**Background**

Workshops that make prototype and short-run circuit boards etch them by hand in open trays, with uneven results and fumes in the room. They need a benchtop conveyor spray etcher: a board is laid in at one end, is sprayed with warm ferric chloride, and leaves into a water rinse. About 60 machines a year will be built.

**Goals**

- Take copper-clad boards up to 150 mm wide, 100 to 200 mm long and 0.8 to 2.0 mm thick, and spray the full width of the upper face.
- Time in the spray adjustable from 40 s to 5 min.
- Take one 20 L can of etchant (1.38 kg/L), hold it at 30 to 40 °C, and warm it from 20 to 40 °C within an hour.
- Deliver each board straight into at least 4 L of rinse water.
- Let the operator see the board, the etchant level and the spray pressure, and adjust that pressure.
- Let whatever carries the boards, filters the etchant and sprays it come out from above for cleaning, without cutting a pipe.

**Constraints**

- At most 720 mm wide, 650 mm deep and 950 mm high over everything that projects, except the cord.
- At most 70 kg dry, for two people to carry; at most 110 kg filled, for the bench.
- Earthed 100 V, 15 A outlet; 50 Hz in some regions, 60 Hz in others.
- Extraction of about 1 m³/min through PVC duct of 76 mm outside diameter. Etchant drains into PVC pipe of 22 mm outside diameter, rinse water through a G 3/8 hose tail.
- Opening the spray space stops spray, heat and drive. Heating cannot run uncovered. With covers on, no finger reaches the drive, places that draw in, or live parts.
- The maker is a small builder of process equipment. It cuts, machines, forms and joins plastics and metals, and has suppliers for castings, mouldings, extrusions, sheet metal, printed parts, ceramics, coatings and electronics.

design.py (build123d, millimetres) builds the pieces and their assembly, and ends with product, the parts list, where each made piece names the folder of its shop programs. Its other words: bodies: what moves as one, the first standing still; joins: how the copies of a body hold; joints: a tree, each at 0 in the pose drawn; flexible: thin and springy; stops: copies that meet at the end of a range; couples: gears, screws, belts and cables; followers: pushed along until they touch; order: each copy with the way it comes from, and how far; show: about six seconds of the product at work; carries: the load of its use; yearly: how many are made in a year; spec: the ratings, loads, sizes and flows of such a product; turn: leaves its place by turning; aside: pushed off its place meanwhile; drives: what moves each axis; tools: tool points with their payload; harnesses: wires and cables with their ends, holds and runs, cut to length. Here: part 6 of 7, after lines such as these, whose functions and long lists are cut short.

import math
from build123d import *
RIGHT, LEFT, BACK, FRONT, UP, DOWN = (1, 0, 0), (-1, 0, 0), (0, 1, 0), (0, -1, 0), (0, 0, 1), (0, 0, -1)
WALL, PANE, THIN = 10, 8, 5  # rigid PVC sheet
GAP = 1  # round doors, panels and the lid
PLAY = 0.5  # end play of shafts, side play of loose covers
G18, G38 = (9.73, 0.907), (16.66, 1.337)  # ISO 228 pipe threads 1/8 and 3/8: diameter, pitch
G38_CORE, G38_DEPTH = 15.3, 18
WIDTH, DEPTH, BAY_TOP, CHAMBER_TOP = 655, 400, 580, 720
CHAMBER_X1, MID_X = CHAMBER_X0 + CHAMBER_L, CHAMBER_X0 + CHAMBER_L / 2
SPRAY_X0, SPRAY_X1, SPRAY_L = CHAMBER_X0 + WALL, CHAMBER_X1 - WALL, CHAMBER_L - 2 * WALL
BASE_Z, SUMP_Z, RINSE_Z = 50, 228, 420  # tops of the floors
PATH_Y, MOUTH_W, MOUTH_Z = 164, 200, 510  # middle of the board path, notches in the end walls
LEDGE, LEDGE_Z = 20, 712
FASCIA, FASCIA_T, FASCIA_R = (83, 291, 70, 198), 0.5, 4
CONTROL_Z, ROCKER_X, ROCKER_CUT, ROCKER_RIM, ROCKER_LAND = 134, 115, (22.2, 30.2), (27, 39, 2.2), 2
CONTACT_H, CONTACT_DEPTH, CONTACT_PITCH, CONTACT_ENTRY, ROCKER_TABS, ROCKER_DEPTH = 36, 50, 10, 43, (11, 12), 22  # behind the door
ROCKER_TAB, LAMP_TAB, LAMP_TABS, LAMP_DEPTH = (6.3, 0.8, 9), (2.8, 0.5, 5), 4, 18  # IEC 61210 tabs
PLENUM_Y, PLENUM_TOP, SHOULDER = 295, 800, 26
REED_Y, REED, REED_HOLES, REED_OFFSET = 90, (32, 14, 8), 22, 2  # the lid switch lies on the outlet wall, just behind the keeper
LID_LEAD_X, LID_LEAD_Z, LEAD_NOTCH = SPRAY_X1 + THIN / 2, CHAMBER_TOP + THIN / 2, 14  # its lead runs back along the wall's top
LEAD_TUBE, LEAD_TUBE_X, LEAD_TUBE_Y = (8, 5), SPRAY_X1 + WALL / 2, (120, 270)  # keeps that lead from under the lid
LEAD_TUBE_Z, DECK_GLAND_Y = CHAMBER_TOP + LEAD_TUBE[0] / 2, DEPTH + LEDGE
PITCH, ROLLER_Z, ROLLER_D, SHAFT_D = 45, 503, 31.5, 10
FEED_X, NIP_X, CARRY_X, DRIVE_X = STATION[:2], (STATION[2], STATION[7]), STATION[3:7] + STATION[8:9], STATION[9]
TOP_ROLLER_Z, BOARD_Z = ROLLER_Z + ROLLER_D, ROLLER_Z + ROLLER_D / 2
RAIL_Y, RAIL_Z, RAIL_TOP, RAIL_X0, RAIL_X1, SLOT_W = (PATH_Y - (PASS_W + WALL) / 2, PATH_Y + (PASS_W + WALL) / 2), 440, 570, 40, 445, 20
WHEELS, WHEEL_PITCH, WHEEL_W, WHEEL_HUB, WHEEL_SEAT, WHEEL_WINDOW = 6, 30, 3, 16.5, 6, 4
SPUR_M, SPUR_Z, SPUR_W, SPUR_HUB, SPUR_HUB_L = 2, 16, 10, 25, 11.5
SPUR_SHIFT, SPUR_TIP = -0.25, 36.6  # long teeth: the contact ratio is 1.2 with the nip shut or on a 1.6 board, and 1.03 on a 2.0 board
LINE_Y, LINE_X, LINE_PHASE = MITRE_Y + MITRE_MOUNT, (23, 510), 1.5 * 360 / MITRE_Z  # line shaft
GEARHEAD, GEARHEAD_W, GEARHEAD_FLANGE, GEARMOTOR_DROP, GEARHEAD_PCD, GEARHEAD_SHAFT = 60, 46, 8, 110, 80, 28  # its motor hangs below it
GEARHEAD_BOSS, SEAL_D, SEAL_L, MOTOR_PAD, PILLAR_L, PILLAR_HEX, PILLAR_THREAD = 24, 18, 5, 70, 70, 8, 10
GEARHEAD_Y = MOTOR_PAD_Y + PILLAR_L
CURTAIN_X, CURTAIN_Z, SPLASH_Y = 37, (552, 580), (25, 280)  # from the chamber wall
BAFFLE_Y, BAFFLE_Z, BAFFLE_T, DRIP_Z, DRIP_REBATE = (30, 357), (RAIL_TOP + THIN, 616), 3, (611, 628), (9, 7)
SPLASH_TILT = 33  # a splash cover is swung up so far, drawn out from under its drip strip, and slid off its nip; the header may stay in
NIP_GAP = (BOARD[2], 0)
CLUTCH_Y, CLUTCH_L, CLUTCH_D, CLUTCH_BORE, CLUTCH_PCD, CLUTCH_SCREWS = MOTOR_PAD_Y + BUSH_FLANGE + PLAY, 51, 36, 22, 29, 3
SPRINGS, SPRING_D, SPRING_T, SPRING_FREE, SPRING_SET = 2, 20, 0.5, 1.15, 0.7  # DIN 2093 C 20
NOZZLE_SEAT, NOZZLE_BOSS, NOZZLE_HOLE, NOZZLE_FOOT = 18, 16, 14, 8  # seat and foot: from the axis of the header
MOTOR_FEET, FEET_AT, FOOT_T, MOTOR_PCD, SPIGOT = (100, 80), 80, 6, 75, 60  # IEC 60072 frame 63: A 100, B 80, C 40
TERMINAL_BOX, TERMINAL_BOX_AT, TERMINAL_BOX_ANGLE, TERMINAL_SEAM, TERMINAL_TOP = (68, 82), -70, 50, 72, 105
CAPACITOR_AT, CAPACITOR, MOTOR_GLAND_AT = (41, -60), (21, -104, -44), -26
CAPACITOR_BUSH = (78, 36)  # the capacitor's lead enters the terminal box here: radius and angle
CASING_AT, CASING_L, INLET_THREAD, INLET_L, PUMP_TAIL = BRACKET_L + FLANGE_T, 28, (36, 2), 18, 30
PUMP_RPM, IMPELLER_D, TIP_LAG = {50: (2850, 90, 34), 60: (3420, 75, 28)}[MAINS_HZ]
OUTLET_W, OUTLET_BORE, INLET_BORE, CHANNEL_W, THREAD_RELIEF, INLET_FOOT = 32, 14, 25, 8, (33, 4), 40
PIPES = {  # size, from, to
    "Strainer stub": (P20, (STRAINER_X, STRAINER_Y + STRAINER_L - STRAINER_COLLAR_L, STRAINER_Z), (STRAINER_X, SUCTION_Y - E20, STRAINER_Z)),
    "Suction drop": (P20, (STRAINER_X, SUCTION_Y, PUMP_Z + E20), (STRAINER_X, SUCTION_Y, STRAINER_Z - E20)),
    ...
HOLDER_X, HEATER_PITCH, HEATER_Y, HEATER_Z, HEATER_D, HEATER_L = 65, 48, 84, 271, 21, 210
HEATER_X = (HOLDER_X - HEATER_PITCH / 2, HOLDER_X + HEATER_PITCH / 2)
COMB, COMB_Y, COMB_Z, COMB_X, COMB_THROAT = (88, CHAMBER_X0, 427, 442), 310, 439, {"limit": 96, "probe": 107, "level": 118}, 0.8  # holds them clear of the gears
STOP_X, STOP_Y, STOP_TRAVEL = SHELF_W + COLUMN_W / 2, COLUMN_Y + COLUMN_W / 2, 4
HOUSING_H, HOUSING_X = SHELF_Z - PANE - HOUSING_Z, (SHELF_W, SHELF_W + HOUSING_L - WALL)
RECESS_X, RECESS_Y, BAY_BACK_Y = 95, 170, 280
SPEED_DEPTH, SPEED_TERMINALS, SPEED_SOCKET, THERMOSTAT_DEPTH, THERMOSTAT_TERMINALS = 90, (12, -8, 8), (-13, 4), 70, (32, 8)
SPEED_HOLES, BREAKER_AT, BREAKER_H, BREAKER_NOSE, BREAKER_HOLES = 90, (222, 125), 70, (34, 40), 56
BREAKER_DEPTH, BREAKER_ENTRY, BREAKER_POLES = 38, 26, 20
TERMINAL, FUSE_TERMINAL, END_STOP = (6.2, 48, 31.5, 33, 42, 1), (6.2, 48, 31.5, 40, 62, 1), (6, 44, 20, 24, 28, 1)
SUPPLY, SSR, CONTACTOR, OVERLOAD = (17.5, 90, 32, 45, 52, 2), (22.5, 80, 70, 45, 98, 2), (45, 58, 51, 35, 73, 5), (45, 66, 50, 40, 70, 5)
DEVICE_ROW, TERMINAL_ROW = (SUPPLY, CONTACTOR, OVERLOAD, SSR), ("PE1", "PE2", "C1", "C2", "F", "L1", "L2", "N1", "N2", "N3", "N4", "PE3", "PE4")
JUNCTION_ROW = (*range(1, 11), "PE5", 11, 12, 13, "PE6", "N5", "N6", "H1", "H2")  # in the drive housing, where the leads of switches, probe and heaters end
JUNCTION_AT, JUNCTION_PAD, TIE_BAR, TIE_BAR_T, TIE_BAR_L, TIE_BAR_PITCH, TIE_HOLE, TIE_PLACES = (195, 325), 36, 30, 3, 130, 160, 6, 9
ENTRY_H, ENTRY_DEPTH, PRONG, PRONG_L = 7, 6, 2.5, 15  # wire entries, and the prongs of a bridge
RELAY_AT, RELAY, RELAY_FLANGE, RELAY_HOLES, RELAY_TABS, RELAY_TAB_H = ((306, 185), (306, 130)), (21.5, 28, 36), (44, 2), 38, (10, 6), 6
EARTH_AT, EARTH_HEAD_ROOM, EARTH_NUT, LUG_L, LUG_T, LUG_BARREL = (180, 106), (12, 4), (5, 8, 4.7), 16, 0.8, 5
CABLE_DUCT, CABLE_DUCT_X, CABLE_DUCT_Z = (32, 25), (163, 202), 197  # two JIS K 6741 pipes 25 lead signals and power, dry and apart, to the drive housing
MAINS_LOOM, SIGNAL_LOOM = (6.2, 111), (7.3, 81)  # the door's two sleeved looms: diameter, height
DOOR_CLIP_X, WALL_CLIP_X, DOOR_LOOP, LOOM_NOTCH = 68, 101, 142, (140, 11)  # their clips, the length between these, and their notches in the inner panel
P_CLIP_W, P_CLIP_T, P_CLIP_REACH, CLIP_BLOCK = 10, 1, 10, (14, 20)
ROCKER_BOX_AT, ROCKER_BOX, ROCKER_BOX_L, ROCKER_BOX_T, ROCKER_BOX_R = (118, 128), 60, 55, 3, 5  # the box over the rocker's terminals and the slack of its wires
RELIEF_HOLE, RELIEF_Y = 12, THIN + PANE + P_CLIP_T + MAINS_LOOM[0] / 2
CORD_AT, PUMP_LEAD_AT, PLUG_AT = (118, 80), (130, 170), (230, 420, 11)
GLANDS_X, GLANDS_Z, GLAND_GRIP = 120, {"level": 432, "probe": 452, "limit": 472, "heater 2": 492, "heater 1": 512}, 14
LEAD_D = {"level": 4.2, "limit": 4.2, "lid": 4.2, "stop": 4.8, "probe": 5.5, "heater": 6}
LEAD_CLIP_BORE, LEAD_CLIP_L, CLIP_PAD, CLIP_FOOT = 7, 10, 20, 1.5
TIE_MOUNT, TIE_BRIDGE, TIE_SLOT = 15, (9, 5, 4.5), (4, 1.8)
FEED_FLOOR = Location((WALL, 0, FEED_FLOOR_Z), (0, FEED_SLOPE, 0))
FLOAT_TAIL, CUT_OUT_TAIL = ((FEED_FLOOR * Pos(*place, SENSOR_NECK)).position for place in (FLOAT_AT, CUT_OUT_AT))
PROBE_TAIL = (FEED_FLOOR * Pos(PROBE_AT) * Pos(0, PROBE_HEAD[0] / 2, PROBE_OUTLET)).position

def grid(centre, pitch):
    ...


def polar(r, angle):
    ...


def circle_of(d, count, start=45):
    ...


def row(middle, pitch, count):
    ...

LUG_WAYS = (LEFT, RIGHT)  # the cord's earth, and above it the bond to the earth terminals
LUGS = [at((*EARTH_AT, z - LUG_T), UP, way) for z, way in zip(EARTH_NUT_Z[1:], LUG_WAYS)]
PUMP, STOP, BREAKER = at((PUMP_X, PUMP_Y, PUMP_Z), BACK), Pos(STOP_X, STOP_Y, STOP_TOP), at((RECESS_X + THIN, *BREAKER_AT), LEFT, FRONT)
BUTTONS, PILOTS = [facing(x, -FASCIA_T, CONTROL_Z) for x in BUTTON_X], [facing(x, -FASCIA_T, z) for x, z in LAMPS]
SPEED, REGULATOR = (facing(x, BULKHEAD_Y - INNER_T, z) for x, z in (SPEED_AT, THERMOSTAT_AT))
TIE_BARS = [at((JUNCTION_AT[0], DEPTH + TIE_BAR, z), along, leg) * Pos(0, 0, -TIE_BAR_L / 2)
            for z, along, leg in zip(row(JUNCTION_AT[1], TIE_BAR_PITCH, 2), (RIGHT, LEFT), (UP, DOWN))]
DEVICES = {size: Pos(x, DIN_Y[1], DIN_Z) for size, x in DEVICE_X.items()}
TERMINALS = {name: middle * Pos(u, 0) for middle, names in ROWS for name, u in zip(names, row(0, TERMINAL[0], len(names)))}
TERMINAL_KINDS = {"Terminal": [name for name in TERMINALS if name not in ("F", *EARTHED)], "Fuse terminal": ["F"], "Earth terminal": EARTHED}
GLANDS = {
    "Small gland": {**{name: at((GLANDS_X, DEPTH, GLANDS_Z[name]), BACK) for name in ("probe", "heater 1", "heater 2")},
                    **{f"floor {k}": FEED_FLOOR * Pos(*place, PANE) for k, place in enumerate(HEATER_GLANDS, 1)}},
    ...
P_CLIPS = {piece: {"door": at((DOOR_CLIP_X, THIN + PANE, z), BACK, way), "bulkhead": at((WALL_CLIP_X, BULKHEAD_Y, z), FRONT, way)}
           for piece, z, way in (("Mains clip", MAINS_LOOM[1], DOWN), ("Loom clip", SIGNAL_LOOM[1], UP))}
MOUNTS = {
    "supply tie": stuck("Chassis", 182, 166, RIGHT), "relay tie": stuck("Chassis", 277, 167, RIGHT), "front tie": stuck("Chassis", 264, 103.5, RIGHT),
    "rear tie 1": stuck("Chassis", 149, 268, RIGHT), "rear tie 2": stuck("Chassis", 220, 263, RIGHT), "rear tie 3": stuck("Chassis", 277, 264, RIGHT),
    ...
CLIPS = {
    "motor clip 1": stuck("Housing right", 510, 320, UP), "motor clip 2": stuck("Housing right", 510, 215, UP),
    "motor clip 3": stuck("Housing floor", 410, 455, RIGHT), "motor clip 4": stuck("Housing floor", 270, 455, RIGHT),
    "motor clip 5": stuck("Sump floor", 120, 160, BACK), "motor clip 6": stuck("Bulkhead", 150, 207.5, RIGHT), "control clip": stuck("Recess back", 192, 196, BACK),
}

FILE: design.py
# ---------------------------------------------------------------- Wiring

# Behind the 15 A breaker, behind the 2 A fuse, for 24 V, and for 24 V on the door
POWER, FUSED, CONTROL, FINE = "2 mm2 PTFE flex", "0.75 mm2", "AWG22", "AWG24 flex"
EARTH, FAN = "green-yellow", 37  # from a tie bar, the cores fan out so far to their terminals
CHASSIS_WIRED, CHASSIS_IN, DOOR_HUNG = "Long bridge-1", "Chassis screw-2", "Hinge screw-4"  # steps of assembly
DEVICE_MARKS = {SUPPLY: ("L N", "V+ V-"), SSR: ("T1 L1", "A1 A2"),  # along the front and the back, from the left
                CONTACTOR: ("13 14 L1 L2 L3", "A1 A2 T1 T2 T3"), OVERLOAD: ("T1 T2 T3 97 98", "L1 L2 L3 95 96")}


def xyz(point):
    return [round(v, 2) + 0 for v in Vector(point)]


def spot(place, u=0, v=0, w=0):
    return (place * Pos(u, v, w)).position


def numbered(piece, names, name):
    return f"{piece}-{list(names).index(name) + 1}"


def terminal_copy(name):
    return next(numbered(piece, names, name) for piece, names in TERMINAL_KINDS.items() if name in names)


def stuck_on(*pieces):
    return [numbered(kind, table, name) for kind, table in (("Tie mount", MOUNTS), ("Lead clip", CLIPS)) for name, (piece, _) in table.items() if piece in pieces]


def wire_ends(on, by, out, marks, pins, **more):
    """Like ends side by side, one at each pin; marks are what the pins are called on the part."""
    middle = sum(map(Vector, pins), Vector()) / len(pins)
    return {"on": on, "by": by, "at": xyz(middle), "out": xyz(out), "pins": {str(mark): xyz(pin) for mark, pin in zip(marks, pins)}, **more}


def entry(place, size, side, way=0):
    """The mouth of a wire entry of a device on a rail."""
    return spot(place, row(0, size[0] / size[5], size[5])[way], 0, size[2] - ENTRY_H / 2) + Vector(side) * size[1] / 2


def clamps(side, *names, **more):
    marks = [name if isinstance(name, str) else f"X{name}" for name in names]
    return wire_ends(terminal_copy(names[len(names) // 2]), "ferrule", side, marks, [entry(TERMINALS[name], TERMINAL, side) for name in names], **more)


def device(on, size, side, *names, **more):
    marks = DEVICE_MARKS[size][side == BACK].split()
    return wire_ends(on, "ferrule", side, names, [entry(DEVICES[size], size, side, marks.index(name)) for name in names], **more)


def relay_tabs(k, which):
    """The left pole of each power relay is used."""
    place = ("break", "make", "common", "coil").index(which)
    y, marks = row(RELAY_AT[k - 1][1], RELAY_TABS[1], 4)[place], ("12", "14", "11", "A1 A2")[place].split()
    tabs = [(x, y, BASE_Z + RELAY[2] + RELAY_TAB_H) for x in row(RELAY_AT[k - 1][0], RELAY_TABS[0], 2)]
    return wire_ends(f"Power relay-{k}", "spade 4.8", UP, marks, tabs[:len(marks)], row=RIGHT, after=CHASSIS_IN)


def breaker_poles(side):
    return wire_ends("Breaker-1", "ferrule", side, "LN", [spot(BREAKER, u, side[2] * BREAKER_H / 2, -BREAKER_ENTRY) for u in row(0, BREAKER_POLES, 2)])


def thermostat_terminals(column, *ways):
    u, v = row(0, THERMOSTAT_TERMINALS[0], 2)[column], row(0, THERMOSTAT_TERMINALS[1], 5)
    return wire_ends("Thermostat-1", "ferrule", BACK, [len(v) * column + way + 1 for way in ways], [spot(REGULATOR, u, v[way], -THERMOSTAT_DEPTH) for way in ways])


def contacts(on, place, side, *marks):
    return wire_ends(on, "ferrule", side, marks, [spot(place, u, 0, -CONTACT_ENTRY) + Vector(side) * CONTACT_H / 2 for u in row(0, CONTACT_PITCH, 2)])


def earth_lug(k, **more):
    barrel = spot(LUGS[k - 1], LUG_L, 0, (LUG_BARREL + LUG_T) / 2)
    return {"on": "Earth stud-1", "drawn": f"Earth lug-{k}", "by": "ring M5", "at": xyz(barrel), "out": LUG_WAYS[k - 1], **more}


def socket(ref, **more):
    return {"board": "Control board-1", "ref": ref, **more}


def own_lead(on, point, out):
    return {"on": on, "by": "lead", "at": xyz(point), "out": xyz(out)}


def breakout(point, along, **more):
    return {"at": xyz(point), "along": xyz(along), **more}


def stripped(point, along):
    return breakout(point, along, by="strip")


def glands(*names):
    return {f"{name} gland": breakout(spot(place, w=GLAND_GRIP), place.z_axis.direction, by=numbered(piece, places, name))
            for piece, places in GLANDS.items() for name, place in places.items() if name in names}


def ties(d, *names, **more):
    """Cable ties round a bundle of about this size."""
    return {name: breakout(spot(place, w=TIE_BRIDGE[2] + d / 2), place.x_axis.direction, tie=numbered("Tie mount", MOUNTS, name), **more)
            for name, (_, place) in MOUNTS.items() if name in names}


def clips(*names):
    return {name: breakout(spot(place, w=CLIP_FOOT + LEAD_CLIP_BORE / 2), place.x_axis.direction, by=numbered("Lead clip", CLIPS, name))
            for name, (_, place) in CLIPS.items() if name in names}


def p_clips(piece, d):
    return {f"{side} clip": breakout(spot(place, w=P_CLIP_T + d / 2), RIGHT, by=f"{piece}-{k}", after=f"{piece}-{k}") for k, (side, place) in enumerate(P_CLIPS[piece].items(), 1)}


def bar_tie(k, place, d):
    middle = spot(TIE_BARS[k - 1], TIE_BAR / 2, -d / 2, TIE_BAR_L / 2)
    return {"bar": breakout(middle + (row(0, 2 * TERMINAL[0], TIE_PLACES)[place], 0), UP, tie=f"Tie bar-{k}")}


def comb(name):
    return {"comb": breakout((COMB_X[name], COMB_Y, COMB_Z), BACK, by="Lead comb-1")}


def duct(k, side):
    """Two cables lie side by side in each duct; the points run from the drive housing to the bay."""
    return [(CABLE_DUCT_X[k] + side[0] * 4.5, y, CABLE_DUCT_Z - 4) for y in (DEPTH, (DEPTH + BAY_BACK_Y) / 2, BAY_BACK_Y)]


def led(*via, **more):
    """A run that springs into its own curve: ends and holds, the free length after each, and points on its way."""
    return {"via": list(via), **more}


def dressed(*via, **more):
    """A run that is bent by hand along its points, and cut to suit them."""
    stops = [[stop, 0] if isinstance(stop, str) else [xyz(stop)] for stop in via]
    return {"via": [word for stop in stops for word in stop][:-1], "dressed": True, **more}


def wires(size, start, end, *cores):
    """Single wires (net, colour, amps) from pin to pin; an end's name may be followed by its first pin."""
    (a, i), (b, j) = ((*name.split("."), 1)[:2] for name in (start, end))
    return [(net, (a, int(i) + k), (b, int(j) + k), f"{size} {colour}", amps) for k, (net, colour, amps) in enumerate(cores)]


def cable(kind, d, start, end, *cores):
    return [{"kind": kind, "d": d, "from": start, "to": end, "cores": cores}]


def harness(name, after, ends, holds, runs, singles=(), cables=()):
    """Wires and cores count their pins from 1; where a part marks its pins, they take these marks."""
    def pin(end, k):
        return list(ends[end]["pins"])[k - 1] if "pins" in ends[end] else str(k)

    return {"name": name, "after": after, "ends": ends, "holds": holds, "runs": runs,
            "wires": [[net, f"{a}.{pin(a, i)}", f"{b}.{pin(b, j)}", *rest] for some in singles for net, (a, i), (b, j), *rest in some],
            "cables": [{**one, "cores": [[net, pin(one["from"], k), pin(one["to"], k), *rest] for k, (net, *rest) in enumerate(one["cores"], 1)]} for one in cables]}


def unit_lead(name, unit, holds, via, place, terminals, kind, d, cores):
    """The lead that a unit comes with is threaded bare, tied above the junction, and ends there in ferrules."""
    return harness(name, unit["on"], {"unit": unit, "junction": clamps(UP, *terminals, fitted_in_place=True)}, {**holds, **bar_tie(2, place, d)},
                   [led("unit", *via, "bar", FAN, "junction")], cables=cable(kind, d, "unit", "junction", *cores))


# Net, colour and amps, in the order of the pins
MAINS = (("L_IN", "black", 10), ("N_IN", "white", 10), ("PE", EARTH, 0))
PUMP_CORES = (("PUMP_U", "black", 2.8), ("PUMP_V", "white", 2.8), ("PE", EARTH, 0))
HEATER_CORES = (("HEAT", "black", 6), ("N", "white", 6), ("PE", EARTH, 0))
MOTOR_CORES = (("MOTOR_COMMON", "black", 0.3), ("MOTOR_MAIN", "white", 0.3), ("MOTOR_AUX", "red", 0.3), ("TACHO_1", "blue", 0.01), ("TACHO_2", "grey", 0.01), ("PE", EARTH, 0))
PROBE_CORES = (("PT100_A", "red", 0.001), ("PT100_B", "white", 0.001), ("PT100_SENSE", "grey", 0.001))
LIMIT_CORES, LEVEL_CORES = (("WET_OK", "white", 0.07), ("HEAT_OK", "brown", 0.07)), (("+24V", "orange", 0.02), ("LEVEL", "yellow", 0.02))
LID_CORES = (("STOP_OK", "grey", 0.33), ("LID", "pink", 0.33))
STOP_CORES = (("+24V", "red", 0.35), ("STOP", "violet", 0.35), ("RETURN", "blue", 0.2), ("GND", "black", 0.2))
SWITCH_CORES = LIMIT_CORES + LEVEL_CORES + LID_CORES
ALARMS = [(f"{name}_LAMP", colour, 0.011) for name, colour in (("STOP", "violet"), ("LEVEL", "blue"), ("LID", "pink"), ("OVERLOAD", "grey"))]
BUTTON_CORES = [((enabled, "orange", 0.02), (f"{name}_READY", "brown", amps), (f"{name}_ON", colour, amps))  # break, common and make
                for name, enabled, colour, amps in (("HEATER", "HEAT_OK", "yellow", 0.05), ("PUMP", "WET_OK", "green", 0.14), ("CONVEYOR", "RUN_OK", "white", 0.05))]
LAMP_RETURN = ("GND", "black", 0.011)
DOOR_CORES = [("+24V", "red", 0.011), LAMP_RETURN, ("GND", "black", 0.08), *ALARMS, *[core for button in BUTTON_CORES for core in button]]
MOTOR_PLUGS, DOOR_PLUGS = (HOUSING_X[1] - PANE, GEARHEAD_Y + GEARHEAD / 2, 268), (116, 18, SIGNAL_LOOM[1])  # where the inline pairs meet

CORD_COIL = [xyz(Vector(330, 480, 4 + k) + polar(64, 45 * k - 90)) for k in range(29)]

HARNESSES = [
    # Leads of the bath's heaters and sensors, the lid switch and the stop button, to the junction
    *[unit_lead(f"Heater {k} lead", own_lead(f"Heater-{k}", (x, HEATER_Y + HEATER_L, HEATER_Z), BACK), glands(f"floor {k}", f"heater {k}"),
                (205 - 5 * k, f"floor {k} gland", 150 - 25 * k, f"heater {k} gland", 250 - 30 * k), 9 - k, (f"N{7 - k}", f"H{3 - k}"),
                "2x1.5 PTFE cable", LEAD_D["heater"], (("N", "white", 3), ("HEAT", "black", 3))) for k, x in enumerate(HEATER_X, 1)],
    unit_lead("Probe lead", own_lead("Temperature probe-1", PROBE_TAIL, BACK), {**comb("probe"), **glands("probe")},
              (64, "comb", 107, "probe gland", 150, (165, 460, 448)), 6, (11, 12, 13, "PE6"), "4x0.75 PTFE cable", LEAD_D["probe"], (*PROBE_CORES, ("PE", EARTH, 0))),
    unit_lead("Cut-out lead", own_lead("Bath cut-out-1", CUT_OUT_TAIL, FEED_FLOOR.z_axis.direction), {**comb("limit"), **glands("limit")},
              (122, (48, 240, 443), (66, 272, 437), "comb", 118, (110, 341, 447), "limit gland", 108), 1, (3, 4), "2x0.25 cable", LEAD_D["limit"], LIMIT_CORES),
    unit_lead("Float lead", own_lead("Level switch-1", FLOAT_TAIL, FEED_FLOOR.z_axis.direction), {**comb("level"), **glands("level")},
              (102, (101, 272, 437), "comb", 105, "level gland", 64), 0, (1, 2), "2x0.25 cable", LEAD_D["level"], LEVEL_CORES),
    unit_lead("Lid lead", own_lead("Lid switch-1", (LEAD_TUBE_X, REED_Y + REED[0] / 2, LEAD_TUBE_Z), BACK),
              {**{f"tube {k}": breakout((LEAD_TUBE_X, y, LEAD_TUBE_Z), BACK, by="Lead tube-1") for k, y in enumerate((LEAD_TUBE_Y[0] + THIN, LEAD_TUBE_Y[1] - THIN), 1)},
               **glands("deck"), **ties(LEAD_D["lid"], "lid tie 1", "lid tie 2", "lid tie 3")},
              (19, "tube 1", 140, "tube 2", 220, *[(LID_LEAD_X, y, LID_LEAD_Z) for y in (PLENUM_Y, DEPTH)], (397, 420, 700), "lid tie 1", 82, "deck gland", 88, "lid tie 2", 121,
               "lid tie 3", 146), 4, (9, 10), "2x0.25 cable", LEAD_D["lid"], LID_CORES),
    harness("Stop cable", "Stop contacts-1",
            {"feed": contacts("Stop contacts-1", STOP, FRONT, 11, 12), "return": contacts("Stop contacts-1", STOP, BACK, 21, 22), "jacket": stripped((STOP_X, STOP_Y, 700), UP),
             "junction": clamps(UP, 5, 6, 7, 8)},
            {**ties(LEAD_D["stop"], "column tie", "stop tie"), **bar_tie(2, 2, LEAD_D["stop"])},
            [led("junction", FAN, "bar", 114, "stop tie", 134, (168, 424, 552), "column tie", 88, "jacket", 64, "feed"), led("jacket", 64, "return")],
            [wires("0.25 mm2", "jacket", "feed", *STOP_CORES[:2]), wires("0.25 mm2", "jacket.3", "return", *STOP_CORES[2:])],
            cable("4x0.25 cable", LEAD_D["stop"], "junction", "jacket", *STOP_CORES)),

    # Motors
    harness("Capacitor lead", "Pump capacitor-1",
            {"capacitor": own_lead("Pump capacitor-1", spot(PUMP, *CAPACITOR_AT, CAPACITOR[2]), BACK),
             "motor": own_lead("Pump motor case-1", spot(PUMP, *polar(*CAPACITOR_BUSH), MOTOR_GLAND_AT), BACK)},
            {}, [led("capacitor", 145, (450, 165, 190), "motor")],
            cables=cable("2x0.5 cable", 5, "capacitor", "motor", ("PUMP_U", "black", 0.8), ("PUMP_AUX", "red", 0.8))),
    harness("Pump lead", CHASSIS_IN,
            {"motor": own_lead("Pump motor case-1", spot(PUMP, *polar(TERMINAL_SEAM, TERMINAL_BOX_ANGLE), MOTOR_GLAND_AT), BACK),
             "jacket": stripped((308, *PUMP_LEAD_AT), LEFT), "overload": device("Overload relay-1", OVERLOAD, FRONT, "T1", "T3"), "earth": clamps(FRONT, "PE4")},
            glands("bay side"),
            [led("motor", 245, (480, 195, 190), (420, 170, 200), "bay side gland", 35, "jacket", 145, (292, 144, 128), (266, 152, 110), (232, 160, 110), "overload"),
             led("jacket", 150, (290, 135, 150), (305, 115, 135), (283, 100, 105), "earth")],
            [wires("2 mm2", "jacket", "overload", *PUMP_CORES[:2]), wires("2 mm2", "jacket.3", "earth", PUMP_CORES[2])],
            cable("3x2 cable", 7.8, "motor", "jacket", *PUMP_CORES)),
    harness("Gearmotor lead", "Gearmotor screw-4",
            {"motor": own_lead("Gearmotor case-1", (DRIVE_X, MOTOR_PLUGS[1], ROLLER_Z - GEARMOTOR_DROP), DOWN),
             "plug": {"by": "Mini-Fit 2x3", "at": MOTOR_PLUGS, "out": UP, "row": BACK, "mates": "Conveyor cable.socket"}},
            clips("motor clip 1"), [led("motor", 86, "motor clip 1", 41.5, "plug")], cables=cable("6x0.5 cable", 6.7, "motor", "plug", *MOTOR_CORES)),

    # Four cables, made up on the bench, pass the ducts from the drive housing to the bay; those for the inner panel end in a loop that lets it out
    harness("Conveyor cable", "Relay screw-4",
            {"socket": {"by": "Mini-Fit 2x3", "at": MOTOR_PLUGS, "out": DOWN, "row": BACK, "mates": "Gearmotor lead.plug"},
             "controller": {"on": "Speed controller-1", "by": "Mini-Fit 2x3", "at": xyz(spot(SPEED, *SPEED_SOCKET, -SPEED_DEPTH)), "out": BACK, "row": RIGHT}},
            clips(*[f"motor clip {k}" for k in range(2, 7)]),
            [led("socket", 42.5, "motor clip 2", 145, "motor clip 3", 140, "motor clip 4", 394, (208, 440, 180), *duct(1, LEFT), (160, 222, 190), "motor clip 5", 83,
                 "motor clip 6", 185, (180, 150, 203), (180, 208, 180), "controller")],
            cables=cable("6x0.5 cable", 6.7, "socket", "controller", *MOTOR_CORES)),
    harness("Heater cable", "Relay screw-4",
            {"junction": clamps(DOWN, "H1", "N5", "PE6"), "jacket": stripped((246, 186, 165), DOWN),
             "relay": device("Heater relay-1", SSR, FRONT, "T1", after=CHASSIS_IN), "N4": clamps(FRONT, "N4", after=CHASSIS_IN), "PE3": clamps(FRONT, "PE3", after=CHASSIS_IN)},
            {**bar_tie(1, 7, 7.8), **ties(7.8, "heater tie")},
            [led("junction", FAN, "bar", 272, *duct(1, RIGHT), "heater tie", 72, "jacket", 68, (259, 160, 135), "relay"),
             led("jacket", 145, (243, 165, 128), (260, 105, 108), "N4"), led("jacket", 150, (248, 165, 128), (268, 105, 112), "PE3")],
            [wires("2 mm2", f"jacket.{k}", end, core) for k, (end, core) in enumerate(zip(("relay", "N4", "PE3"), HEATER_CORES), 1)],
            cable("3x2 cable", 7.8, "junction", "jacket", *HEATER_CORES)),
    harness("Probe cable", "Relay screw-4",
            {"junction": clamps(DOWN, 11, 12, 13, "PE5"), "jacket": stripped((276, 165, 204), BACK), "thermostat": thermostat_terminals(1, 2, 3, 4)},
            {**bar_tie(1, 5, 4.8), **ties(4.8, "duct tie", "probe tie", "lintel tie")},
            [led("junction", FAN, "bar", 252, *duct(0, RIGHT), "duct tie", 78, "probe tie", 88, "lintel tie", 88, "jacket", 62, (276, 184, 188), "thermostat")],
            [wires("0.25 mm2", "jacket", "thermostat", *PROBE_CORES)],
            cable("3x0.25 screened cable", 4.8, "junction", "jacket", *PROBE_CORES, ("PE", "screen", 0))),
    harness("Switch cable", "Relay screw-4",
            {"junction": clamps(DOWN, 3, 4, 1, 2, 9, 10, 5, 6, 7, 8), "jacket": stripped((106, 150, 135), DOWN), "J3": socket("J3"), "J4": socket("J4")},
            {**bar_tie(1, 2, 6.8), **clips("control clip")},
            [led("junction", FAN, "bar", 318, *duct(0, LEFT), "control clip", 85, "jacket", 66, "J3"), led("jacket", 66, "J4")],
            [wires("0.25 mm2", "jacket", "J3", *SWITCH_CORES), wires("0.25 mm2", "jacket.7", "J4", *STOP_CORES)],
            cable("10x0.25 cable", 6.8, "junction", "jacket", *SWITCH_CORES, *STOP_CORES)),

    # The cord lies coiled under the drive housing; its earth core is the longest, and has the first nut on the stud
    harness("Mains cord", "Mains plug-1",
            {"plug": {"on": "Mains plug-1", "by": "mould", "at": PLUG_AT, "out": RIGHT}, "jacket": stripped((CORD_AT[0], 256, CORD_AT[1]), FRONT),
             "breaker": breaker_poles(UP), "stud": earth_lug(1, after="Earth lug-1", fitted_in_place=True)},
            {**glands("rear wall", "bay back"), **ties(3.4, "earth tie")},
            [led("plug", 1800, *CORD_COIL, (170, 525, 60), "rear wall gland", 148, "bay back gland", 10, "jacket"),
             led("jacket", 138, (124, 248, 130), (126, 238, 182), "breaker"), led("jacket", 72, "earth tie", 122, (137, 160, 60), (140, 112, 62), "stud")],
            [wires("2 mm2", "jacket", "breaker", *MAINS[:2]), wires("2 mm2", "jacket.3", "stud", MAINS[2])], cable("3x2 cable", 8, "plug", "jacket", *MAINS)),
    harness("Earth bond", "Earth lug-2", {"stud": earth_lug(2), "terminal": clamps(FRONT, "PE1")}, {}, [led("stud", 48, (206, 96, 72), (200, 90, 80), "terminal")],
            [wires(POWER, "stud", "terminal", ("PE", EARTH, 0))]),

    # The chassis is wired on the bench: mains between and before its rails, 24 V along its rear edge
    harness("Chassis mains", CHASSIS_WIRED,
            {"L1": clamps(FRONT, "L1"), "fuse in": clamps(FRONT, "F"), "fuse out": clamps(BACK, "F"), "C1": clamps(BACK, "C1"),
             "C2": clamps(BACK, "C2"), "N2": clamps(BACK, "N2"), "supply": device("Control supply-1", SUPPLY, FRONT, "L", "N"),
             "L2 N1": clamps(BACK, "L2", "N1"), "contactor": device("Contactor-1", CONTACTOR, FRONT, "L1", "L3"),
             **{f"contactor {pole}": device("Contactor-1", CONTACTOR, BACK, mark) for pole, mark in (("U", "T1"), ("V", "T3"))},
             **{f"overload {pole}": device("Overload relay-1", OVERLOAD, BACK, mark) for pole, mark in (("U", "L1"), ("V", "L3"))},
             "L1 rear": clamps(BACK, "L1"), "relay in": relay_tabs(1, "common"), "relay out": relay_tabs(1, "make"), "solid state": device("Heater relay-1", SSR, FRONT, "L1")},
            {**ties(4, "supply tie"), **ties(2.4, "relay tie")},
            [dressed("L1", (238, 93, 82), (233, 86, 82), (224, 86, 82), (219, 93, 82), "fuse in"), led("fuse out", 24, "C1"),
             led("C2", 54, (215, 172, 70), "supply tie", 54, (160, 152, 74), "supply"), led("N2", 86, (246, 173, 72), (215, 174, 62), "supply tie"),
             led("L2 N1", 62, "contactor"), led("contactor U", 48, (202, 262, 108), "overload U"), led("contactor V", 48, (220, 262, 94), "overload V"),
             led("L1 rear", 64, (236, 171, 68), "relay tie", 84, (290, 182, 90), (293, 188, 116), "relay in"), led("relay out", 62, (290, 162, 121), "solid state")],
            [wires(POWER, "L1", "fuse in", ("L", "black", 0.7)), wires(FUSED, "fuse out", "C1", ("C", "red", 0.7)),
             wires(FUSED, "C2", "supply", ("C", "red", 0.3)), wires(FUSED, "N2", "supply.2", ("N", "white", 0.3)),
             wires(POWER, "L2 N1", "contactor", ("L", "black", 2.8), ("N", "white", 2.8)),
             wires(POWER, "contactor U", "overload U", ("PUMP_L", "black", 2.8)), wires(POWER, "contactor V", "overload V", ("PUMP_N", "white", 2.8)),
             wires(POWER, "L1 rear", "relay in", ("L", "black", 6)), wires(POWER, "relay out", "solid state", ("HEAT_FEED", "black", 6))]),
    harness("Panel loom", CHASSIS_WIRED,
            {"PE2 C1 C2": clamps(FRONT, "PE2", "C1", "C2"), "N2 N3": clamps(FRONT, "N2", "N3"), "relay in": relay_tabs(2, "common"), "relay out": relay_tabs(2, "make"),
             "thermostat": thermostat_terminals(0, 0, 1),
             "controller": wire_ends("Speed controller-1", "ferrule", BACK, ("PE", "N", "L"),
                                     [spot(SPEED, u, SPEED_TERMINALS[1], -SPEED_DEPTH) for u in row(*SPEED_TERMINALS[::2], 3)])},
            {**ties(6.3, "front tie"), **ties(6.3, "jamb tie", after=CHASSIS_IN), "fork": breakout((230, 160, 134), BACK)},
            [led("PE2 C1 C2", 70, (220, 96, 70), "front tie", 106, (285, 97, 66), (314, 98, 100), "jamb tie"), led("N2 N3", 44, (248, 96, 72), "front tie"),
             led("front tie", 92, (288, 112, 80), (293, 132, 116), "relay in"), led("relay out", 54, (312, 112, 122), "jamb tie"),
             led("jamb tie", 110, (250, 115, 132), "fork", cover="sleeve"), led("fork", 46, (236, 175, 146), "thermostat"), led("fork", 58, (220, 190, 136), "controller")],
            [wires(FUSED, "PE2 C1 C2", "controller", ("PE", EARTH, 0)), wires(FUSED, "N2 N3", "controller.2", ("N", "white", 0.3)),
             wires(FUSED, "PE2 C1 C2.3", "relay in", ("C", "red", 0.3)), wires(FUSED, "relay out", "controller.3", ("CONVEYOR_L", "red", 0.3)),
             wires(FUSED, "PE2 C1 C2.2", "thermostat", ("C", "red", 0.05)), wires(FUSED, "N2 N3.2", "thermostat.2", ("N", "white", 0.05))]),
    harness("Coil loom", CHASSIS_WIRED,
            {"J1": socket("J1", after=CHASSIS_IN), "J2": socket("J2", after=CHASSIS_IN), "supply": device("Control supply-1", SUPPLY, BACK, "V+", "V-"),
             "contactor": device("Contactor-1", CONTACTOR, BACK, "A1", "A2"), "overload": device("Overload relay-1", OVERLOAD, BACK, "95", "96"),
             "heater relay": relay_tabs(1, "coil"), "conveyor relay": relay_tabs(2, "coil"),
             "solid state": device("Heater relay-1", SSR, BACK, "A1", "A2"), "thermostat": thermostat_terminals(1, 0, 1)},
            {**ties(5, "rear tie 1", "rear tie 2", "rear tie 3"), **ties(6, "board tie", "recess tie", after=CHASSIS_IN),
             **ties(4, "side tie 1", "side tie 2", "side tie 3", after=CHASSIS_IN)},
            [led("J1", 72, "board tie"), led("J2", 56, "board tie"),
             dressed("board tie", (107, 162, 120), (107, 186, 120), "recess tie", (107, 186, 58), (107, 268, 58), "rear tie 1", "rear tie 2", "rear tie 3",
                     (317, 264, 61), (317, 245, 122), "side tie 1", cover="ties"),
             led("rear tie 1", 40, (163, 274, 72), "supply"), led("rear tie 1", 66, "contactor"), led("rear tie 2", 66, "overload"),
             led("side tie 1", 42, "heater relay"), led("side tie 1", 56, "side tie 2", 42, "conveyor relay"),
             led("solid state", 92, (295, 268, 128), "side tie 1", 140, (317, 175, 175), "side tie 3", 135, (304, 99, 200), (290, 168, 170), "thermostat", cover="twisted")],
            [wires(CONTROL, "supply", "J1", ("24V_IN", "red", 0.43), ("GND", "black", 0.43)),
             wires(CONTROL, "J2", "overload", ("+24V", "orange", 0.02), ("OVERLOAD", "grey", 0.02)),
             wires(CONTROL, "J2.3", "heater relay", ("HEATER_ON", "yellow", 0.04), ("RETURN", "blue", 0.04)),
             wires(CONTROL, "J2.5", "conveyor relay", ("CONVEYOR_ON", "violet", 0.04), ("RETURN", "blue", 0.04)),
             wires(CONTROL, "J2.7", "contactor", ("PUMP_ON", "brown", 0.13), ("RETURN", "blue", 0.13)),
             wires(CONTROL, "thermostat", "solid state", ("SSR+", "pink", 0.02), ("SSR-", "grey", 0.02))]),

    # Two sleeved loops, one above the other, cross the door's hinge
    harness("Door mains", "Breaker screw-2",
            {"breaker": breaker_poles(DOWN), "terminals": clamps(FRONT, "L2", "N1", after=CHASSIS_IN),
             "rocker": wire_ends("Rocker housing-1", "spade 6.3", BACK, (1, 2, "1a", "2a"),
                                 [(x, ROCKER_DEPTH + ROCKER_TAB[2] - FASCIA_T, z) for z, x in grid((CONTROL_Z, ROCKER_X), ROCKER_TABS[::-1])], row=RIGHT)},
            {**p_clips("Mains clip", MAINS_LOOM[0]), **ties(4, "floor tie"), "fork": breakout((148, 112, 108), BACK),
             "relief": breakout((ROCKER_BOX_AT[0] - ROCKER_BOX / 2, RELIEF_Y, MAINS_LOOM[1]), RIGHT, by="Cord relief-1", after="Cord relief-1")},
            [led("breaker", 56, "floor tie", 100, (134, 160, 78), "fork"), led("terminals", 142, (230, 90, 96), (188, 98, 96), (162, 132, 96), "fork"),
             led("fork", 68, (143, 92, 110), "bulkhead clip", DOOR_LOOP, (32, 48, MAINS_LOOM[1]), "door clip", 20, "relief", cover="grey sleeve"),
             led("relief", 115, (128, 18, 109), (139, 32, 118), (132, 54, 132), "rocker")],
            [wires(POWER, "breaker", "rocker", ("L_BREAKER", "black", 10), ("N_BREAKER", "white", 10)), wires(POWER, "rocker.3", "terminals", ("L", "brown", 10), ("N", "grey", 10))]),
    harness("Door loop", CHASSIS_IN,
            {"J5": socket("J5"), "plug": {"by": "Micro-Fit 2x8", "at": DOOR_PLUGS, "out": LEFT, "row": UP, "mates": "Door loom.socket", "body": "door", "after": DOOR_HUNG}},
            p_clips("Loom clip", SIGNAL_LOOM[0]),
            [led("J5", 150, (104, 112, 114), (134, 110, 90), "bulkhead clip", DOOR_LOOP, (32, 48, SIGNAL_LOOM[1]), "door clip", 40, "plug", cover="grey sleeve")],
            [wires(FINE, "J5", "plug", *DOOR_CORES)]),
    # On the door: under the buttons, up beside them, and back under the lamps; one splice gathers the lamps' returns
    harness("Door loom", "Rocker box lid-1",
            {"socket": {"by": "Micro-Fit 2x8", "at": DOOR_PLUGS, "out": RIGHT, "row": UP, "mates": "Door loop.plug", "body": "door"},
             "splice": breakout((288, 13, 122), UP, by="splice", body="door"),
             **{f"button {k} {end}": contacts(f"Button contacts-{k}", place, *entries) for k, place in enumerate(BUTTONS, 1)
                for end, *entries in (("low", DOWN, "NC", "COM"), ("high", UP, "NO", "LED"))},
             **{f"lamp {k}": wire_ends(f"Lamp bezel-{k}", "solder", BACK, ("X1", "X2"), [spot(place, u, 0, -LAMP_DEPTH - LAMP_TAB[2]) for u in row(0, LAMP_TABS, 2)])
                for k, place in enumerate(PILOTS, 1)}},
            {**ties(6, "low tie 1", "low tie 2", "low tie 3", "high tie 3"), **ties(4, "high tie 1", "high tie 2")},
            [dressed("socket", "low tie 1", "low tie 2", "low tie 3", (288, 13, SIGNAL_LOOM[1]), "splice", (288, 13, 163), "high tie 3", "high tie 2", "high tie 1", cover="ties"),
             *[led(f"{end} tie {k}", length, f"button {k} {end}") for k in (1, 2, 3) for end, length in (("low", 60), ("high", 52))],
             led("high tie 1", 95, "lamp 1"), *[led(f"high tie {k // 2 + 1}", 62 - 12 * (k % 2), f"lamp {k}") for k in range(2, 6)]],
            [wires(FINE, "socket", "lamp 1", *DOOR_CORES[:2]), wires(FINE, "socket.3", "splice", DOOR_CORES[2]),
             *[wires(FINE, f"socket.{k + 2}", f"lamp {k}", core) + wires(FINE, "splice", f"lamp {k}.2", LAMP_RETURN) for k, core in enumerate(ALARMS, 2)],
             *[wires(FINE, f"socket.{3 * k + 5}", f"button {k} low", *cores[:2]) + wires(FINE, f"socket.{3 * k + 7}", f"button {k} high", cores[2])
               + wires(FINE, "splice", f"button {k} high.2", LAMP_RETURN) for k, cores in enumerate(BUTTON_CORES, 1)]]),
]


# ---------------------------------------------------------------- Product

IVORY, PALE, GREY, DARK, BLACK, WHITE, CLEAR = "#ece7d3 plastic", "#9a9fa6 plastic", "#7d848c plastic", "#2b3038 plastic", "black plastic", "white plastic", "clear"


def made(material, finish, *names, **more):
    return {name: {"folder": name.lower().replace(" ", "_"), "material": material, "finish": finish, **more} for name in names}


def bought(what, material, finish, grams, *threads):
    return {"bought": what, "material": material, "finish": finish, "grams": grams, **({"threads": list(threads)} if threads else {})}


def standard(size, material, *names):
    return {name: {"bought": size, "material": material, "finish": "titanium" if "titanium" in material else "stainless steel"} for name in names}


def thread(male, size, z0, z1, u=0, v=0):
    return {"male": male, "d": size[0], "pitch": size[1], "from": [u, v, z0], "to": [u, v, z1]}


def copy(name):
    """The only copy of a piece goes by the piece's name."""
    return name if name[0] == "@" or name[-1].isdigit() else name + "-1"


def copies(name, last, first=1):
    return [f"{name}-{k}" for k in range(first, last + 1)]


def joined(how, piece, *others):
    return [[copy(piece), copy(other), how] for other in others]


def cemented(*run):
    return [[copy(a), copy(b), "glue"] for a, b in zip(run, run[1:])]


def put(names, *moves):
    """A step of assembly; moves are pairs of a direction and a distance, from the piece's place outward."""
    step = {"put": [copy(name) for name in ([names] if isinstance(names, str) else names)]}
    if len(moves) == 2:
        step.update({"from": moves[0], "travel": moves[1]})
    elif moves:
        step["path"] = [[v * far for v in way] for way, far in zip(moves[::2], moves[1::2])]
    return step


def group(name, *steps):
    return {"group": name, "steps": list(steps)}


def members(built):
    return [name for step in built["steps"] for name in step["put"]]


def joint(name, kind, point, axis, on="cabinet", **more):
    return {"name": name, "type": kind, "on": on, "moves": name, "at": point, "axis": axis, **more}


def shaft_ends(k, front, rear, screw_way=UP):
    """Bearings and the clip, then a hub and its set screw at each end."""
    return [put(f"Roller bearing-{2 * k - 1}", FRONT, 60), put(f"Roller bearing-{2 * k}", BACK, 60), put(f"Roller clip-{k}", screw_way, 30),
            put(front[0], FRONT, 50), put(front[1], screw_way, 20), put(rear[0], BACK, 40), put(rear[1], screw_way, 20)]


def wheel_roller(k):
    bar = f"Feed shaft-{k}" if k <= 2 else f"Roller shaft-{k - 2}"
    wheels = [put(name, BACK, 230) for name in copies("Wheel", WHEELS * k, WHEELS * (k - 1) + 1)]
    return group(f"roller {k}", put(bar), *wheels, *shaft_ends(k, (f"Collar-{k}", f"Collar screw-{k}"), (f"Mitre gear-{k}", f"Mitre screw-{k}")))


def squeeze_roller(k, name):
    lower = k <= 2
    screw_way = UP if lower else (polar(1, 180 / SPUR_Z)[1], 0, polar(1, 180 / SPUR_Z)[0])
    rear = (f"Mitre gear-{k + 7}", f"Mitre screw-{k + 7}") if lower else (f"Collar-{k + 6}", f"Collar screw-{k + 6}")
    return group(name, put(f"Squeeze shaft-{k}"), put(f"Squeeze plug-{2 * k - 1}", FRONT, 70), put(f"Squeeze tube-{k}", BACK, 240),
                 put(f"Squeeze plug-{2 * k}", BACK, 60), put(f"Squeeze sleeve-{k}", BACK, 240),
                 *shaft_ends(k + 7, (f"Spur gear-{k}", f"Spur screw-{k}"), rear, screw_way))


def hood(k, name, cover):
    return group(name, put(cover), put(f"Hood side-{k}", UP, 30), put([f"Hood front-{k}", f"Hood back-{k}"], UP, 200), put(f"Hood top-{k}", UP, 30))


def tucked_under(end, x, out, axis):
    """A splash cover comes down through the lid's opening, is pushed aslant under its drip strip, and let down onto the rails."""
    across_by, down_by = polar(1, 90 - SPLASH_TILT)
    moves = (out[0] * across_by, 0, -down_by), 8.5, out, 90, BACK, 2, UP, 200
    return {**put(f"@{end} splash cover", *moves), "turn": {"at": (x, PATH_Y, BAFFLE_Z[1]), "axis": axis, "angle": SPLASH_TILT}}


def heater_in(k, x):
    """A heater goes down aslant between the rails and under the inlet wall, as it does when it is changed."""
    moves = BACK, 10, DOWN, 6, RIGHT, SPRAY_X0 + CURTAIN_X - x, FRONT, 52, UP, 60, RIGHT, 90, UP, 450
    return {**put(f"Heater-{k}", *moves), "turn": {"at": (x, HEATER_Y + HEATER_L, HEATER_Z), "axis": LEFT, "angle": 32}}


def roller_in(roller, x, lift):
    """A roller comes down through the middle of the lid's opening, or in its bay clear of the hood's cleat."""
    aside = MID_X - x if SPRAY_X0 < x < SPRAY_X1 else math.copysign(LEDGE, x - MID_X)
    return put("@" + roller["group"], UP, lift, RIGHT, aside, FRONT, PLAY, UP, 240)


def swung_in(name, pivot, axis, out):
    """A panel is hooked over the sill of its opening and swung shut."""
    return {**put(name, UP, 5, out, 80), "turn": {"at": pivot, "axis": axis, "angle": 25}}


WHEEL_ROLLERS = [wheel_roller(k) for k in range(1, 8)]
SQUEEZE_ROLLERS = [squeeze_roller(k, name) for k, name in enumerate(("inlet roller", "outlet roller", "inlet top roller", "outlet top roller"), 1)]
DRIVEN = list(zip([r["group"] for r in WHEEL_ROLLERS + SQUEEZE_ROLLERS], (*FEED_X, *CARRY_X, *NIP_X)))
ENDS = list(enumerate(("inlet", "outlet"), 1))
UNDER_ROOF = FRONT, 200, UP, 200  # from behind the rear rail to the lid's opening
FEED_UP = tuple(FEED_FLOOR.z_axis.direction)
LINE_SCREW_WAY = (0, *polar(1, LINE_PHASE))
NIP_LIFT = RAIL_TOP - TOP_ROLLER_Z - SPUR_TIP / 2
NIP_RANGE = [[-gap, NIP_LIFT - gap] for gap in NIP_GAP]
PUMP_TORQUE = round(150 / (PUMP_RPM * math.pi / 30), 2)
BOARD_TRAVEL = 306
BOARD_TURN = round(360 * BOARD_TRAVEL / (math.pi * ROLLER_D))

LID = group("lid", put("Lid floor"), put("Lid magnet", UP, 20), put(copies("Switch screw", 2), UP, 30),
            put(["Lid front", "Lid back"], UP, 50), put("Lid side-1", LEFT, 20), put("Lid side-2", RIGHT, 20),
            put(copies("Skirt side", 2), DOWN, 20), put(copies("Skirt end", 2), DOWN, 50), put("@lid top", UP, 40))
LID_TOP_GROUP = group("lid top", put("Lid top"), put("Lid handle", UP, 20), put(copies("Handle screw", 2), DOWN, 30))
CLUTCH = group("clutch", put("Clutch hub"),
               *[put(name, BACK, 30) for name in ("Clutch lining-1", "Clutch plate", "Clutch lining-2", "Clutch washer-1", *copies("Disc spring", SPRINGS),
                                                  "Clutch washer-2", *copies("Clutch nut", 2), "Clutch drum")],
               put(copies("Clutch screw", CLUTCH_SCREWS), FRONT, 30))
DOOR_GROUP = group("door", put("Door"), put(["Fascia", "Door grip"], FRONT, 20), put(["Door strike", "Clip block", *stuck_on("Door")], BACK, 20),
                   put(copies("Strike screw", 2), BACK, 20),
                   *[put([f"Button barrel-{k}", name], FRONT, 50) for k, name in enumerate(("Heater button", "Pump button", "Conveyor button"), 1)],
                   put(copies("Button nut", 3), BACK, 30), *[put([f"Lamp bezel-{k}", f"Lamp lens-{k}"], FRONT, 50) for k in range(1, 6)],
                   put(copies("Lamp nut", 5), BACK, 30), put(copies("Button contacts", 3), BACK, 30), put("Rocker box", BACK, 60), put("Rocker box lid", BACK, 30),
                   *[put([f"Fixed leaf-{k}", f"Moving leaf-{k}"], FRONT, 40) for k in (1, 2)],
                   put(copies("Door screw", 4), FRONT, 40), put(copies("Door washer", 4), BACK, 60), put(copies("Door nut", 4), BACK, 60))
CONTROLS = {"heater button": "Heater button-1", "pump button": "Pump button-1", "conveyor button": "Conveyor button-1", "main switch": "Rocker-1"}
ON_RAILS = ([*[terminal_copy(name) for name in TERMINAL_ROW], *copies("End stop", 2)],
            ["Control supply", "Heater relay", "Contactor", "Overload relay", *copies("End stop", 4, 3)],
            [*[terminal_copy(name) for name in JUNCTION_ROW], *copies("End stop", 6, 5)])

GEARMOTOR = "right-angle speed-control gear motor 100 V 6 W, 60 mm frame, 360:1, 3 N m, with six-core lead and Mini-Fit plug"
PUMP_MOTOR = "single-phase motor 100 V 150 W, 50/60 Hz, 2850/3420 rpm, frame 63 B34, with capacitor, thermal protector and 0.5 m lead 3 x 2 mm2"
PUSH_BUTTON = "illuminated push button for a 22 mm hole, black plastic bezel 29.5, alternate action, 1 changeover, LED 24 V on the make contact, screw terminals"
STOP_BUTTON = "emergency stop button 22 mm, 38 mm head, twist release, 2 NC"
ROCKER_SWITCH = "rocker switch 39 x 27, cut-out 30.2 x 22.2, 2-pole, 16 A, 125 V, tabs 6.3"
LAMP = "domed pilot lamp for an 8 mm hole, black plastic bezel 11, red LED 24 V, solder tabs"
HINGE = "butt hinge 50 x 35 x 1.2, stainless, 2 screws a leaf"
PLUNGER = "spring ball plunger M6 with slotted head, 6 to 10 N"
VALVE = "compact ball valve 16, PVC, socket ends, EPDM seals"
UNION = "socket union 16, PVC"

NOZZLE = "flat-fan spray nozzle G1/8, 90 degrees, 3 L/min at 0.1 MPa, quick-change tip"
GAUGE = "diaphragm pressure gauge 75, 0 to 0.25 MPa, PVC body, PTFE diaphragm, G3/8"
FLOAT_SWITCH = "top-mounting float switch M30 x 1.5, PP, float 25 x 24, reed 24 V, with two-core cable"
SPEED_CONTROLLER = "panel speed controller for AC gear motor 6 W, 100 V, with run capacitor and Mini-Fit socket"
THERMOSTAT = "panel temperature controller 48 x 48, 100 V, Pt100, SSR output"

product = {
    "name": "Benchtop conveyor spray etcher for circuit boards",
    "yearly": 60,
    "pieces": {
        **made("PVC", IVORY, "Base floor", "Base rib", "Left wall", "Right wall", "Rear wall", "Sump floor", "Sump wall", "Inlet wall", "Outlet wall",
               "Rinse floor", "Feed floor", "Front ledge", "Side ledge", "Left panel", "Right panel", "Gusset", "Gauge shelf", "Gauge cleat",
               "Riser stay", "Housing floor", "Housing deck", "Housing cover", "Column side", "Column front", "Column cover",
               "Column cap", "Stop box side", "Stop box top", "Chamber roof", "Rail", "Line block", "Corner block", "Drive block",
               "End block", "Drip strip", "Motor pad", "Pump pad", "Strainer cap", "Holder foot", "Weir plate", "Lead comb", "Junction pad", "Tie bar"),
        **made("PVC", IVORY, "Housing left", "Housing right", folder="housing_side"),
        **made("PP", IVORY, "Heater cradle"),
        **made("PVC", CLEAR, "Front pane", "Filler hatch", "Feed ledge", "Rinse ledge", "Splash roof", "Splash curtain", "Pump cover", "Door", "Catch block",
               "Lid top", "Lid side", "Lid front", "Lid back", "Lid floor", "Skirt side", "Skirt end", "Lid keeper", "Hood cleat", "Feed cover",
               "Rinse cover", "Hood side", "Hood front", "Hood back", "Hood top", "Plenum roof", "Plenum front", "Plenum back", "Gauge box left",
               "Gauge box right", "Gauge box face", "Gauge box top", "Stop guard", "Feed guard", "Feed apron", "Drive guard", "Drive apron", "Side apron",
               "Feed sill", "Gear window", "Nip guard", "Door grip", "Lead tube", "Clip block"),
        **made("PVC", IVORY, "Panel tab", folder="corner_tab"), **made("PVC", CLEAR, "Cover tab", folder="corner_tab"),
        **made("PVC", IVORY, "Panel hook", folder="hook"), **made("PVC", CLEAR, "Cover hook", folder="hook"),
        **made("PVC", IVORY, "Panel grip", folder="grip"), **made("PVC", CLEAR, "Clear grip", folder="grip"),
        **made("PVC", "#4d4f4e plastic", "Bulkhead", "Recess side", "Recess back", "Bay back", "Bay side", "Inner panel", "Valve saddle",
               "Chassis cleat", "Rocker box", "Rocker box lid", "Boot frame"),
        **made("PVC", "#aeacb0 plastic", "Splash baffle", "Baffle end"),
        **made("PVC", GREY, *PIPES, "Nipple", "Valve nipple", "Long nipple", "Exhaust stub", "Orifice", "Strainer tube",
               "Strainer collar", "Squeeze tube", "Squeeze plug", "Clutch drum", "Air duct", "Cable duct"),
        **made("PVC", GREY, "Pump casing", threads=[thread(True, INLET_THREAD, CASING_L + THREAD_RELIEF[1], CASING_L + INLET_L)]),
        **made("PVC", GREY, "Rinse spout", threads=[thread(False, G38, 0, -G38_DEPTH)]),
        **made("PVC", DARK, "Header", "Header head", "Nozzle boss"), **made("PVC", "#59616e plastic", "Header cap", "Header seat"),
        **made("PVC", DARK, "Gauge socket", threads=[thread(False, G38, 0, -G38_DEPTH)]),
        **made("PET", "#0b3d8c plastic", "Fascia"), **made("PET", WHITE, "Level mark"),
        **made("PVC", PALE, "Collar"), **made("PP", PALE, "Roller bearing"),
        **made("PP", "#4a4d52 plastic", "Spur gear", "Mitre gear"),
        **made("PP", WHITE, "Wheel", "Pump can", "Impeller", "Rotor cap"),
        **made("PTFE", WHITE, "Line bush"),
        **made("graphite", BLACK, "Rotor bush"), **made("ceramic Al2O3", WHITE, "Pump spindle"),
        **made("rubber EPDM", "light grey rubber", "Squeeze sleeve"),
        **made("titanium grade 2", "titanium", "Feed shaft", "Roller shaft", "Squeeze shaft", "Line shaft", "Drive shaft", "Clutch hub", "Clutch plate",
               "Clutch washer"),
        **made("UHMW-PE", WHITE, "Clutch lining", "Roller clip"),
        **made("aluminium 6061-T6", "#1c5ca8 paint", "Pump bracket"),
        **made("mild steel S235", "zinc steel", "Magnet cup"), **made("mild steel S235", "#1c5ca8 paint", "Pump base"),
        **made("aluminium 5052-H32", "aluminium", "Chassis"),
        **made("FR4", "green plastic", "Control board"),
        "Copper board": bought("copper-clad laminate 100 x 150 x 1.6", "FR4", "copper", 48),
        "Gearmotor case": bought(GEARMOTOR, "aluminium", "dark grey paint", 1180),
        "Gearmotor shaft": bought(GEARMOTOR, "steel", "steel", 20),
        "Shaft seal": bought("shaft seal 10 x 18 x 5, FKM", "rubber FKM", "black rubber", 2),
        "Motor pillar": bought("hexagon standoff M4 x 70, male-female", "stainless steel 303", "stainless steel", 30,
                               thread(True, (4, 0.7), 0, -PILLAR_THREAD), thread(False, (4, 0.7), PILLAR_L, PILLAR_L - PILLAR_THREAD)),
        "Spill elbow": bought("hose elbow G3/8 x 12, PP", "PP", BLACK, 8, thread(True, G38, 0, WALL - GAP)),
        "Hole plug": bought("push-in hole plug 14, EPDM", "rubber EPDM", "grey rubber", 2),
        "Pump motor case": bought(PUMP_MOTOR, "aluminium", "#1c5ca8 paint", 4050, *[thread(False, (5, 0.8), 0, -12, u, v) for u, v in circle_of(MOTOR_PCD, 4)]),
        "Pump motor shaft": bought(PUMP_MOTOR, "steel", "steel", 125),
        "Pump motor fan": bought(PUMP_MOTOR, "PP", BLACK, 30),
        "Pump motor cowl": bought(PUMP_MOTOR, "steel", "#1c5ca8 paint", 230),
        "Cowl screw": bought(PUMP_MOTOR, "steel", "zinc steel", 1.5),
        "Pump capacitor": bought(PUMP_MOTOR, "PP", "#5c6b78 plastic", 30),
        "Drive magnet": bought("ring magnet 66 x 49 x 15, NdFeB, 8 poles", "NdFeB", "nickel", 172),
        "Rotor magnet": bought("ring magnet 36 x 22 x 15, Sm2Co17 for 300 deg C, 8 poles", "SmCo", "nickel", 80),
        "Pump O-ring": {"bought": "ORING 99x2", "material": "rubber FKM"},
        "Union O-ring": {"bought": "ORING 21x2.5", "material": "rubber EPDM"},
        "Gauge O-ring": {"bought": "ORING 17x2", "material": "rubber EPDM"},
        "Strainer O-ring": {"bought": "ORING 25.5x3", "material": "rubber EPDM"},
        **{f"{name} gasket": bought(f"flat sealing washer {size} x 1.5, EPDM", "rubber EPDM", "black rubber", 0.2)
           for name, size in (("Drain", "6 x 10"), ("Nozzle", "10 x 15"))},
        "Disc spring": {**bought("disc spring DIN 2093 C, 20 x 10.2 x 0.5, 254 N", "nickel alloy 718", "stainless steel", 0.9), "flexible": True},
        "Pump union": bought("union end 20 with M36 x 2 nut and FKM O-ring, PVC", "PVC", DARK, 55, thread(False, INLET_THREAD, -14, 0)),
        "Small elbow": bought("TS socket elbow 16, JIS K 6743, PVC", "PVC", GREY, 30),
        "Large elbow": bought("TS socket elbow 20, JIS K 6743, PVC", "PVC", DARK, 42),
        "Corner elbow": bought("three-way socket elbow 16, PVC", "PVC", GREY, 55),
        "Tee": bought("TS socket tee 16, JIS K 6743, PVC", "PVC", GREY, 45),
        "Union body": bought(UNION, "PVC", DARK, 22, thread(True, INLET_THREAD, 0, -10)),
        "Union tail": bought(UNION, "PVC", DARK, 18),
        "Union nut": bought(UNION, "PVC", DARK, 25, thread(False, INLET_THREAD, -8, 0)),
        "Valve body": bought(VALVE, "PVC", DARK, 115),
        "Valve ball": bought(VALVE, "PVC", "#b3202a plastic", 25),
        "Nozzle body": bought(NOZZLE, "PP", BLACK, 9, thread(True, G18, 10, NOZZLE_SEAT)),
        "Nozzle tip": bought(NOZZLE, "PP", "#22348c plastic", 3),
        "Strainer mesh": bought("filter mesh sleeve 60 x 262, PVC, 40 mesh", "PVC", "#8a8e8f plastic", 14),
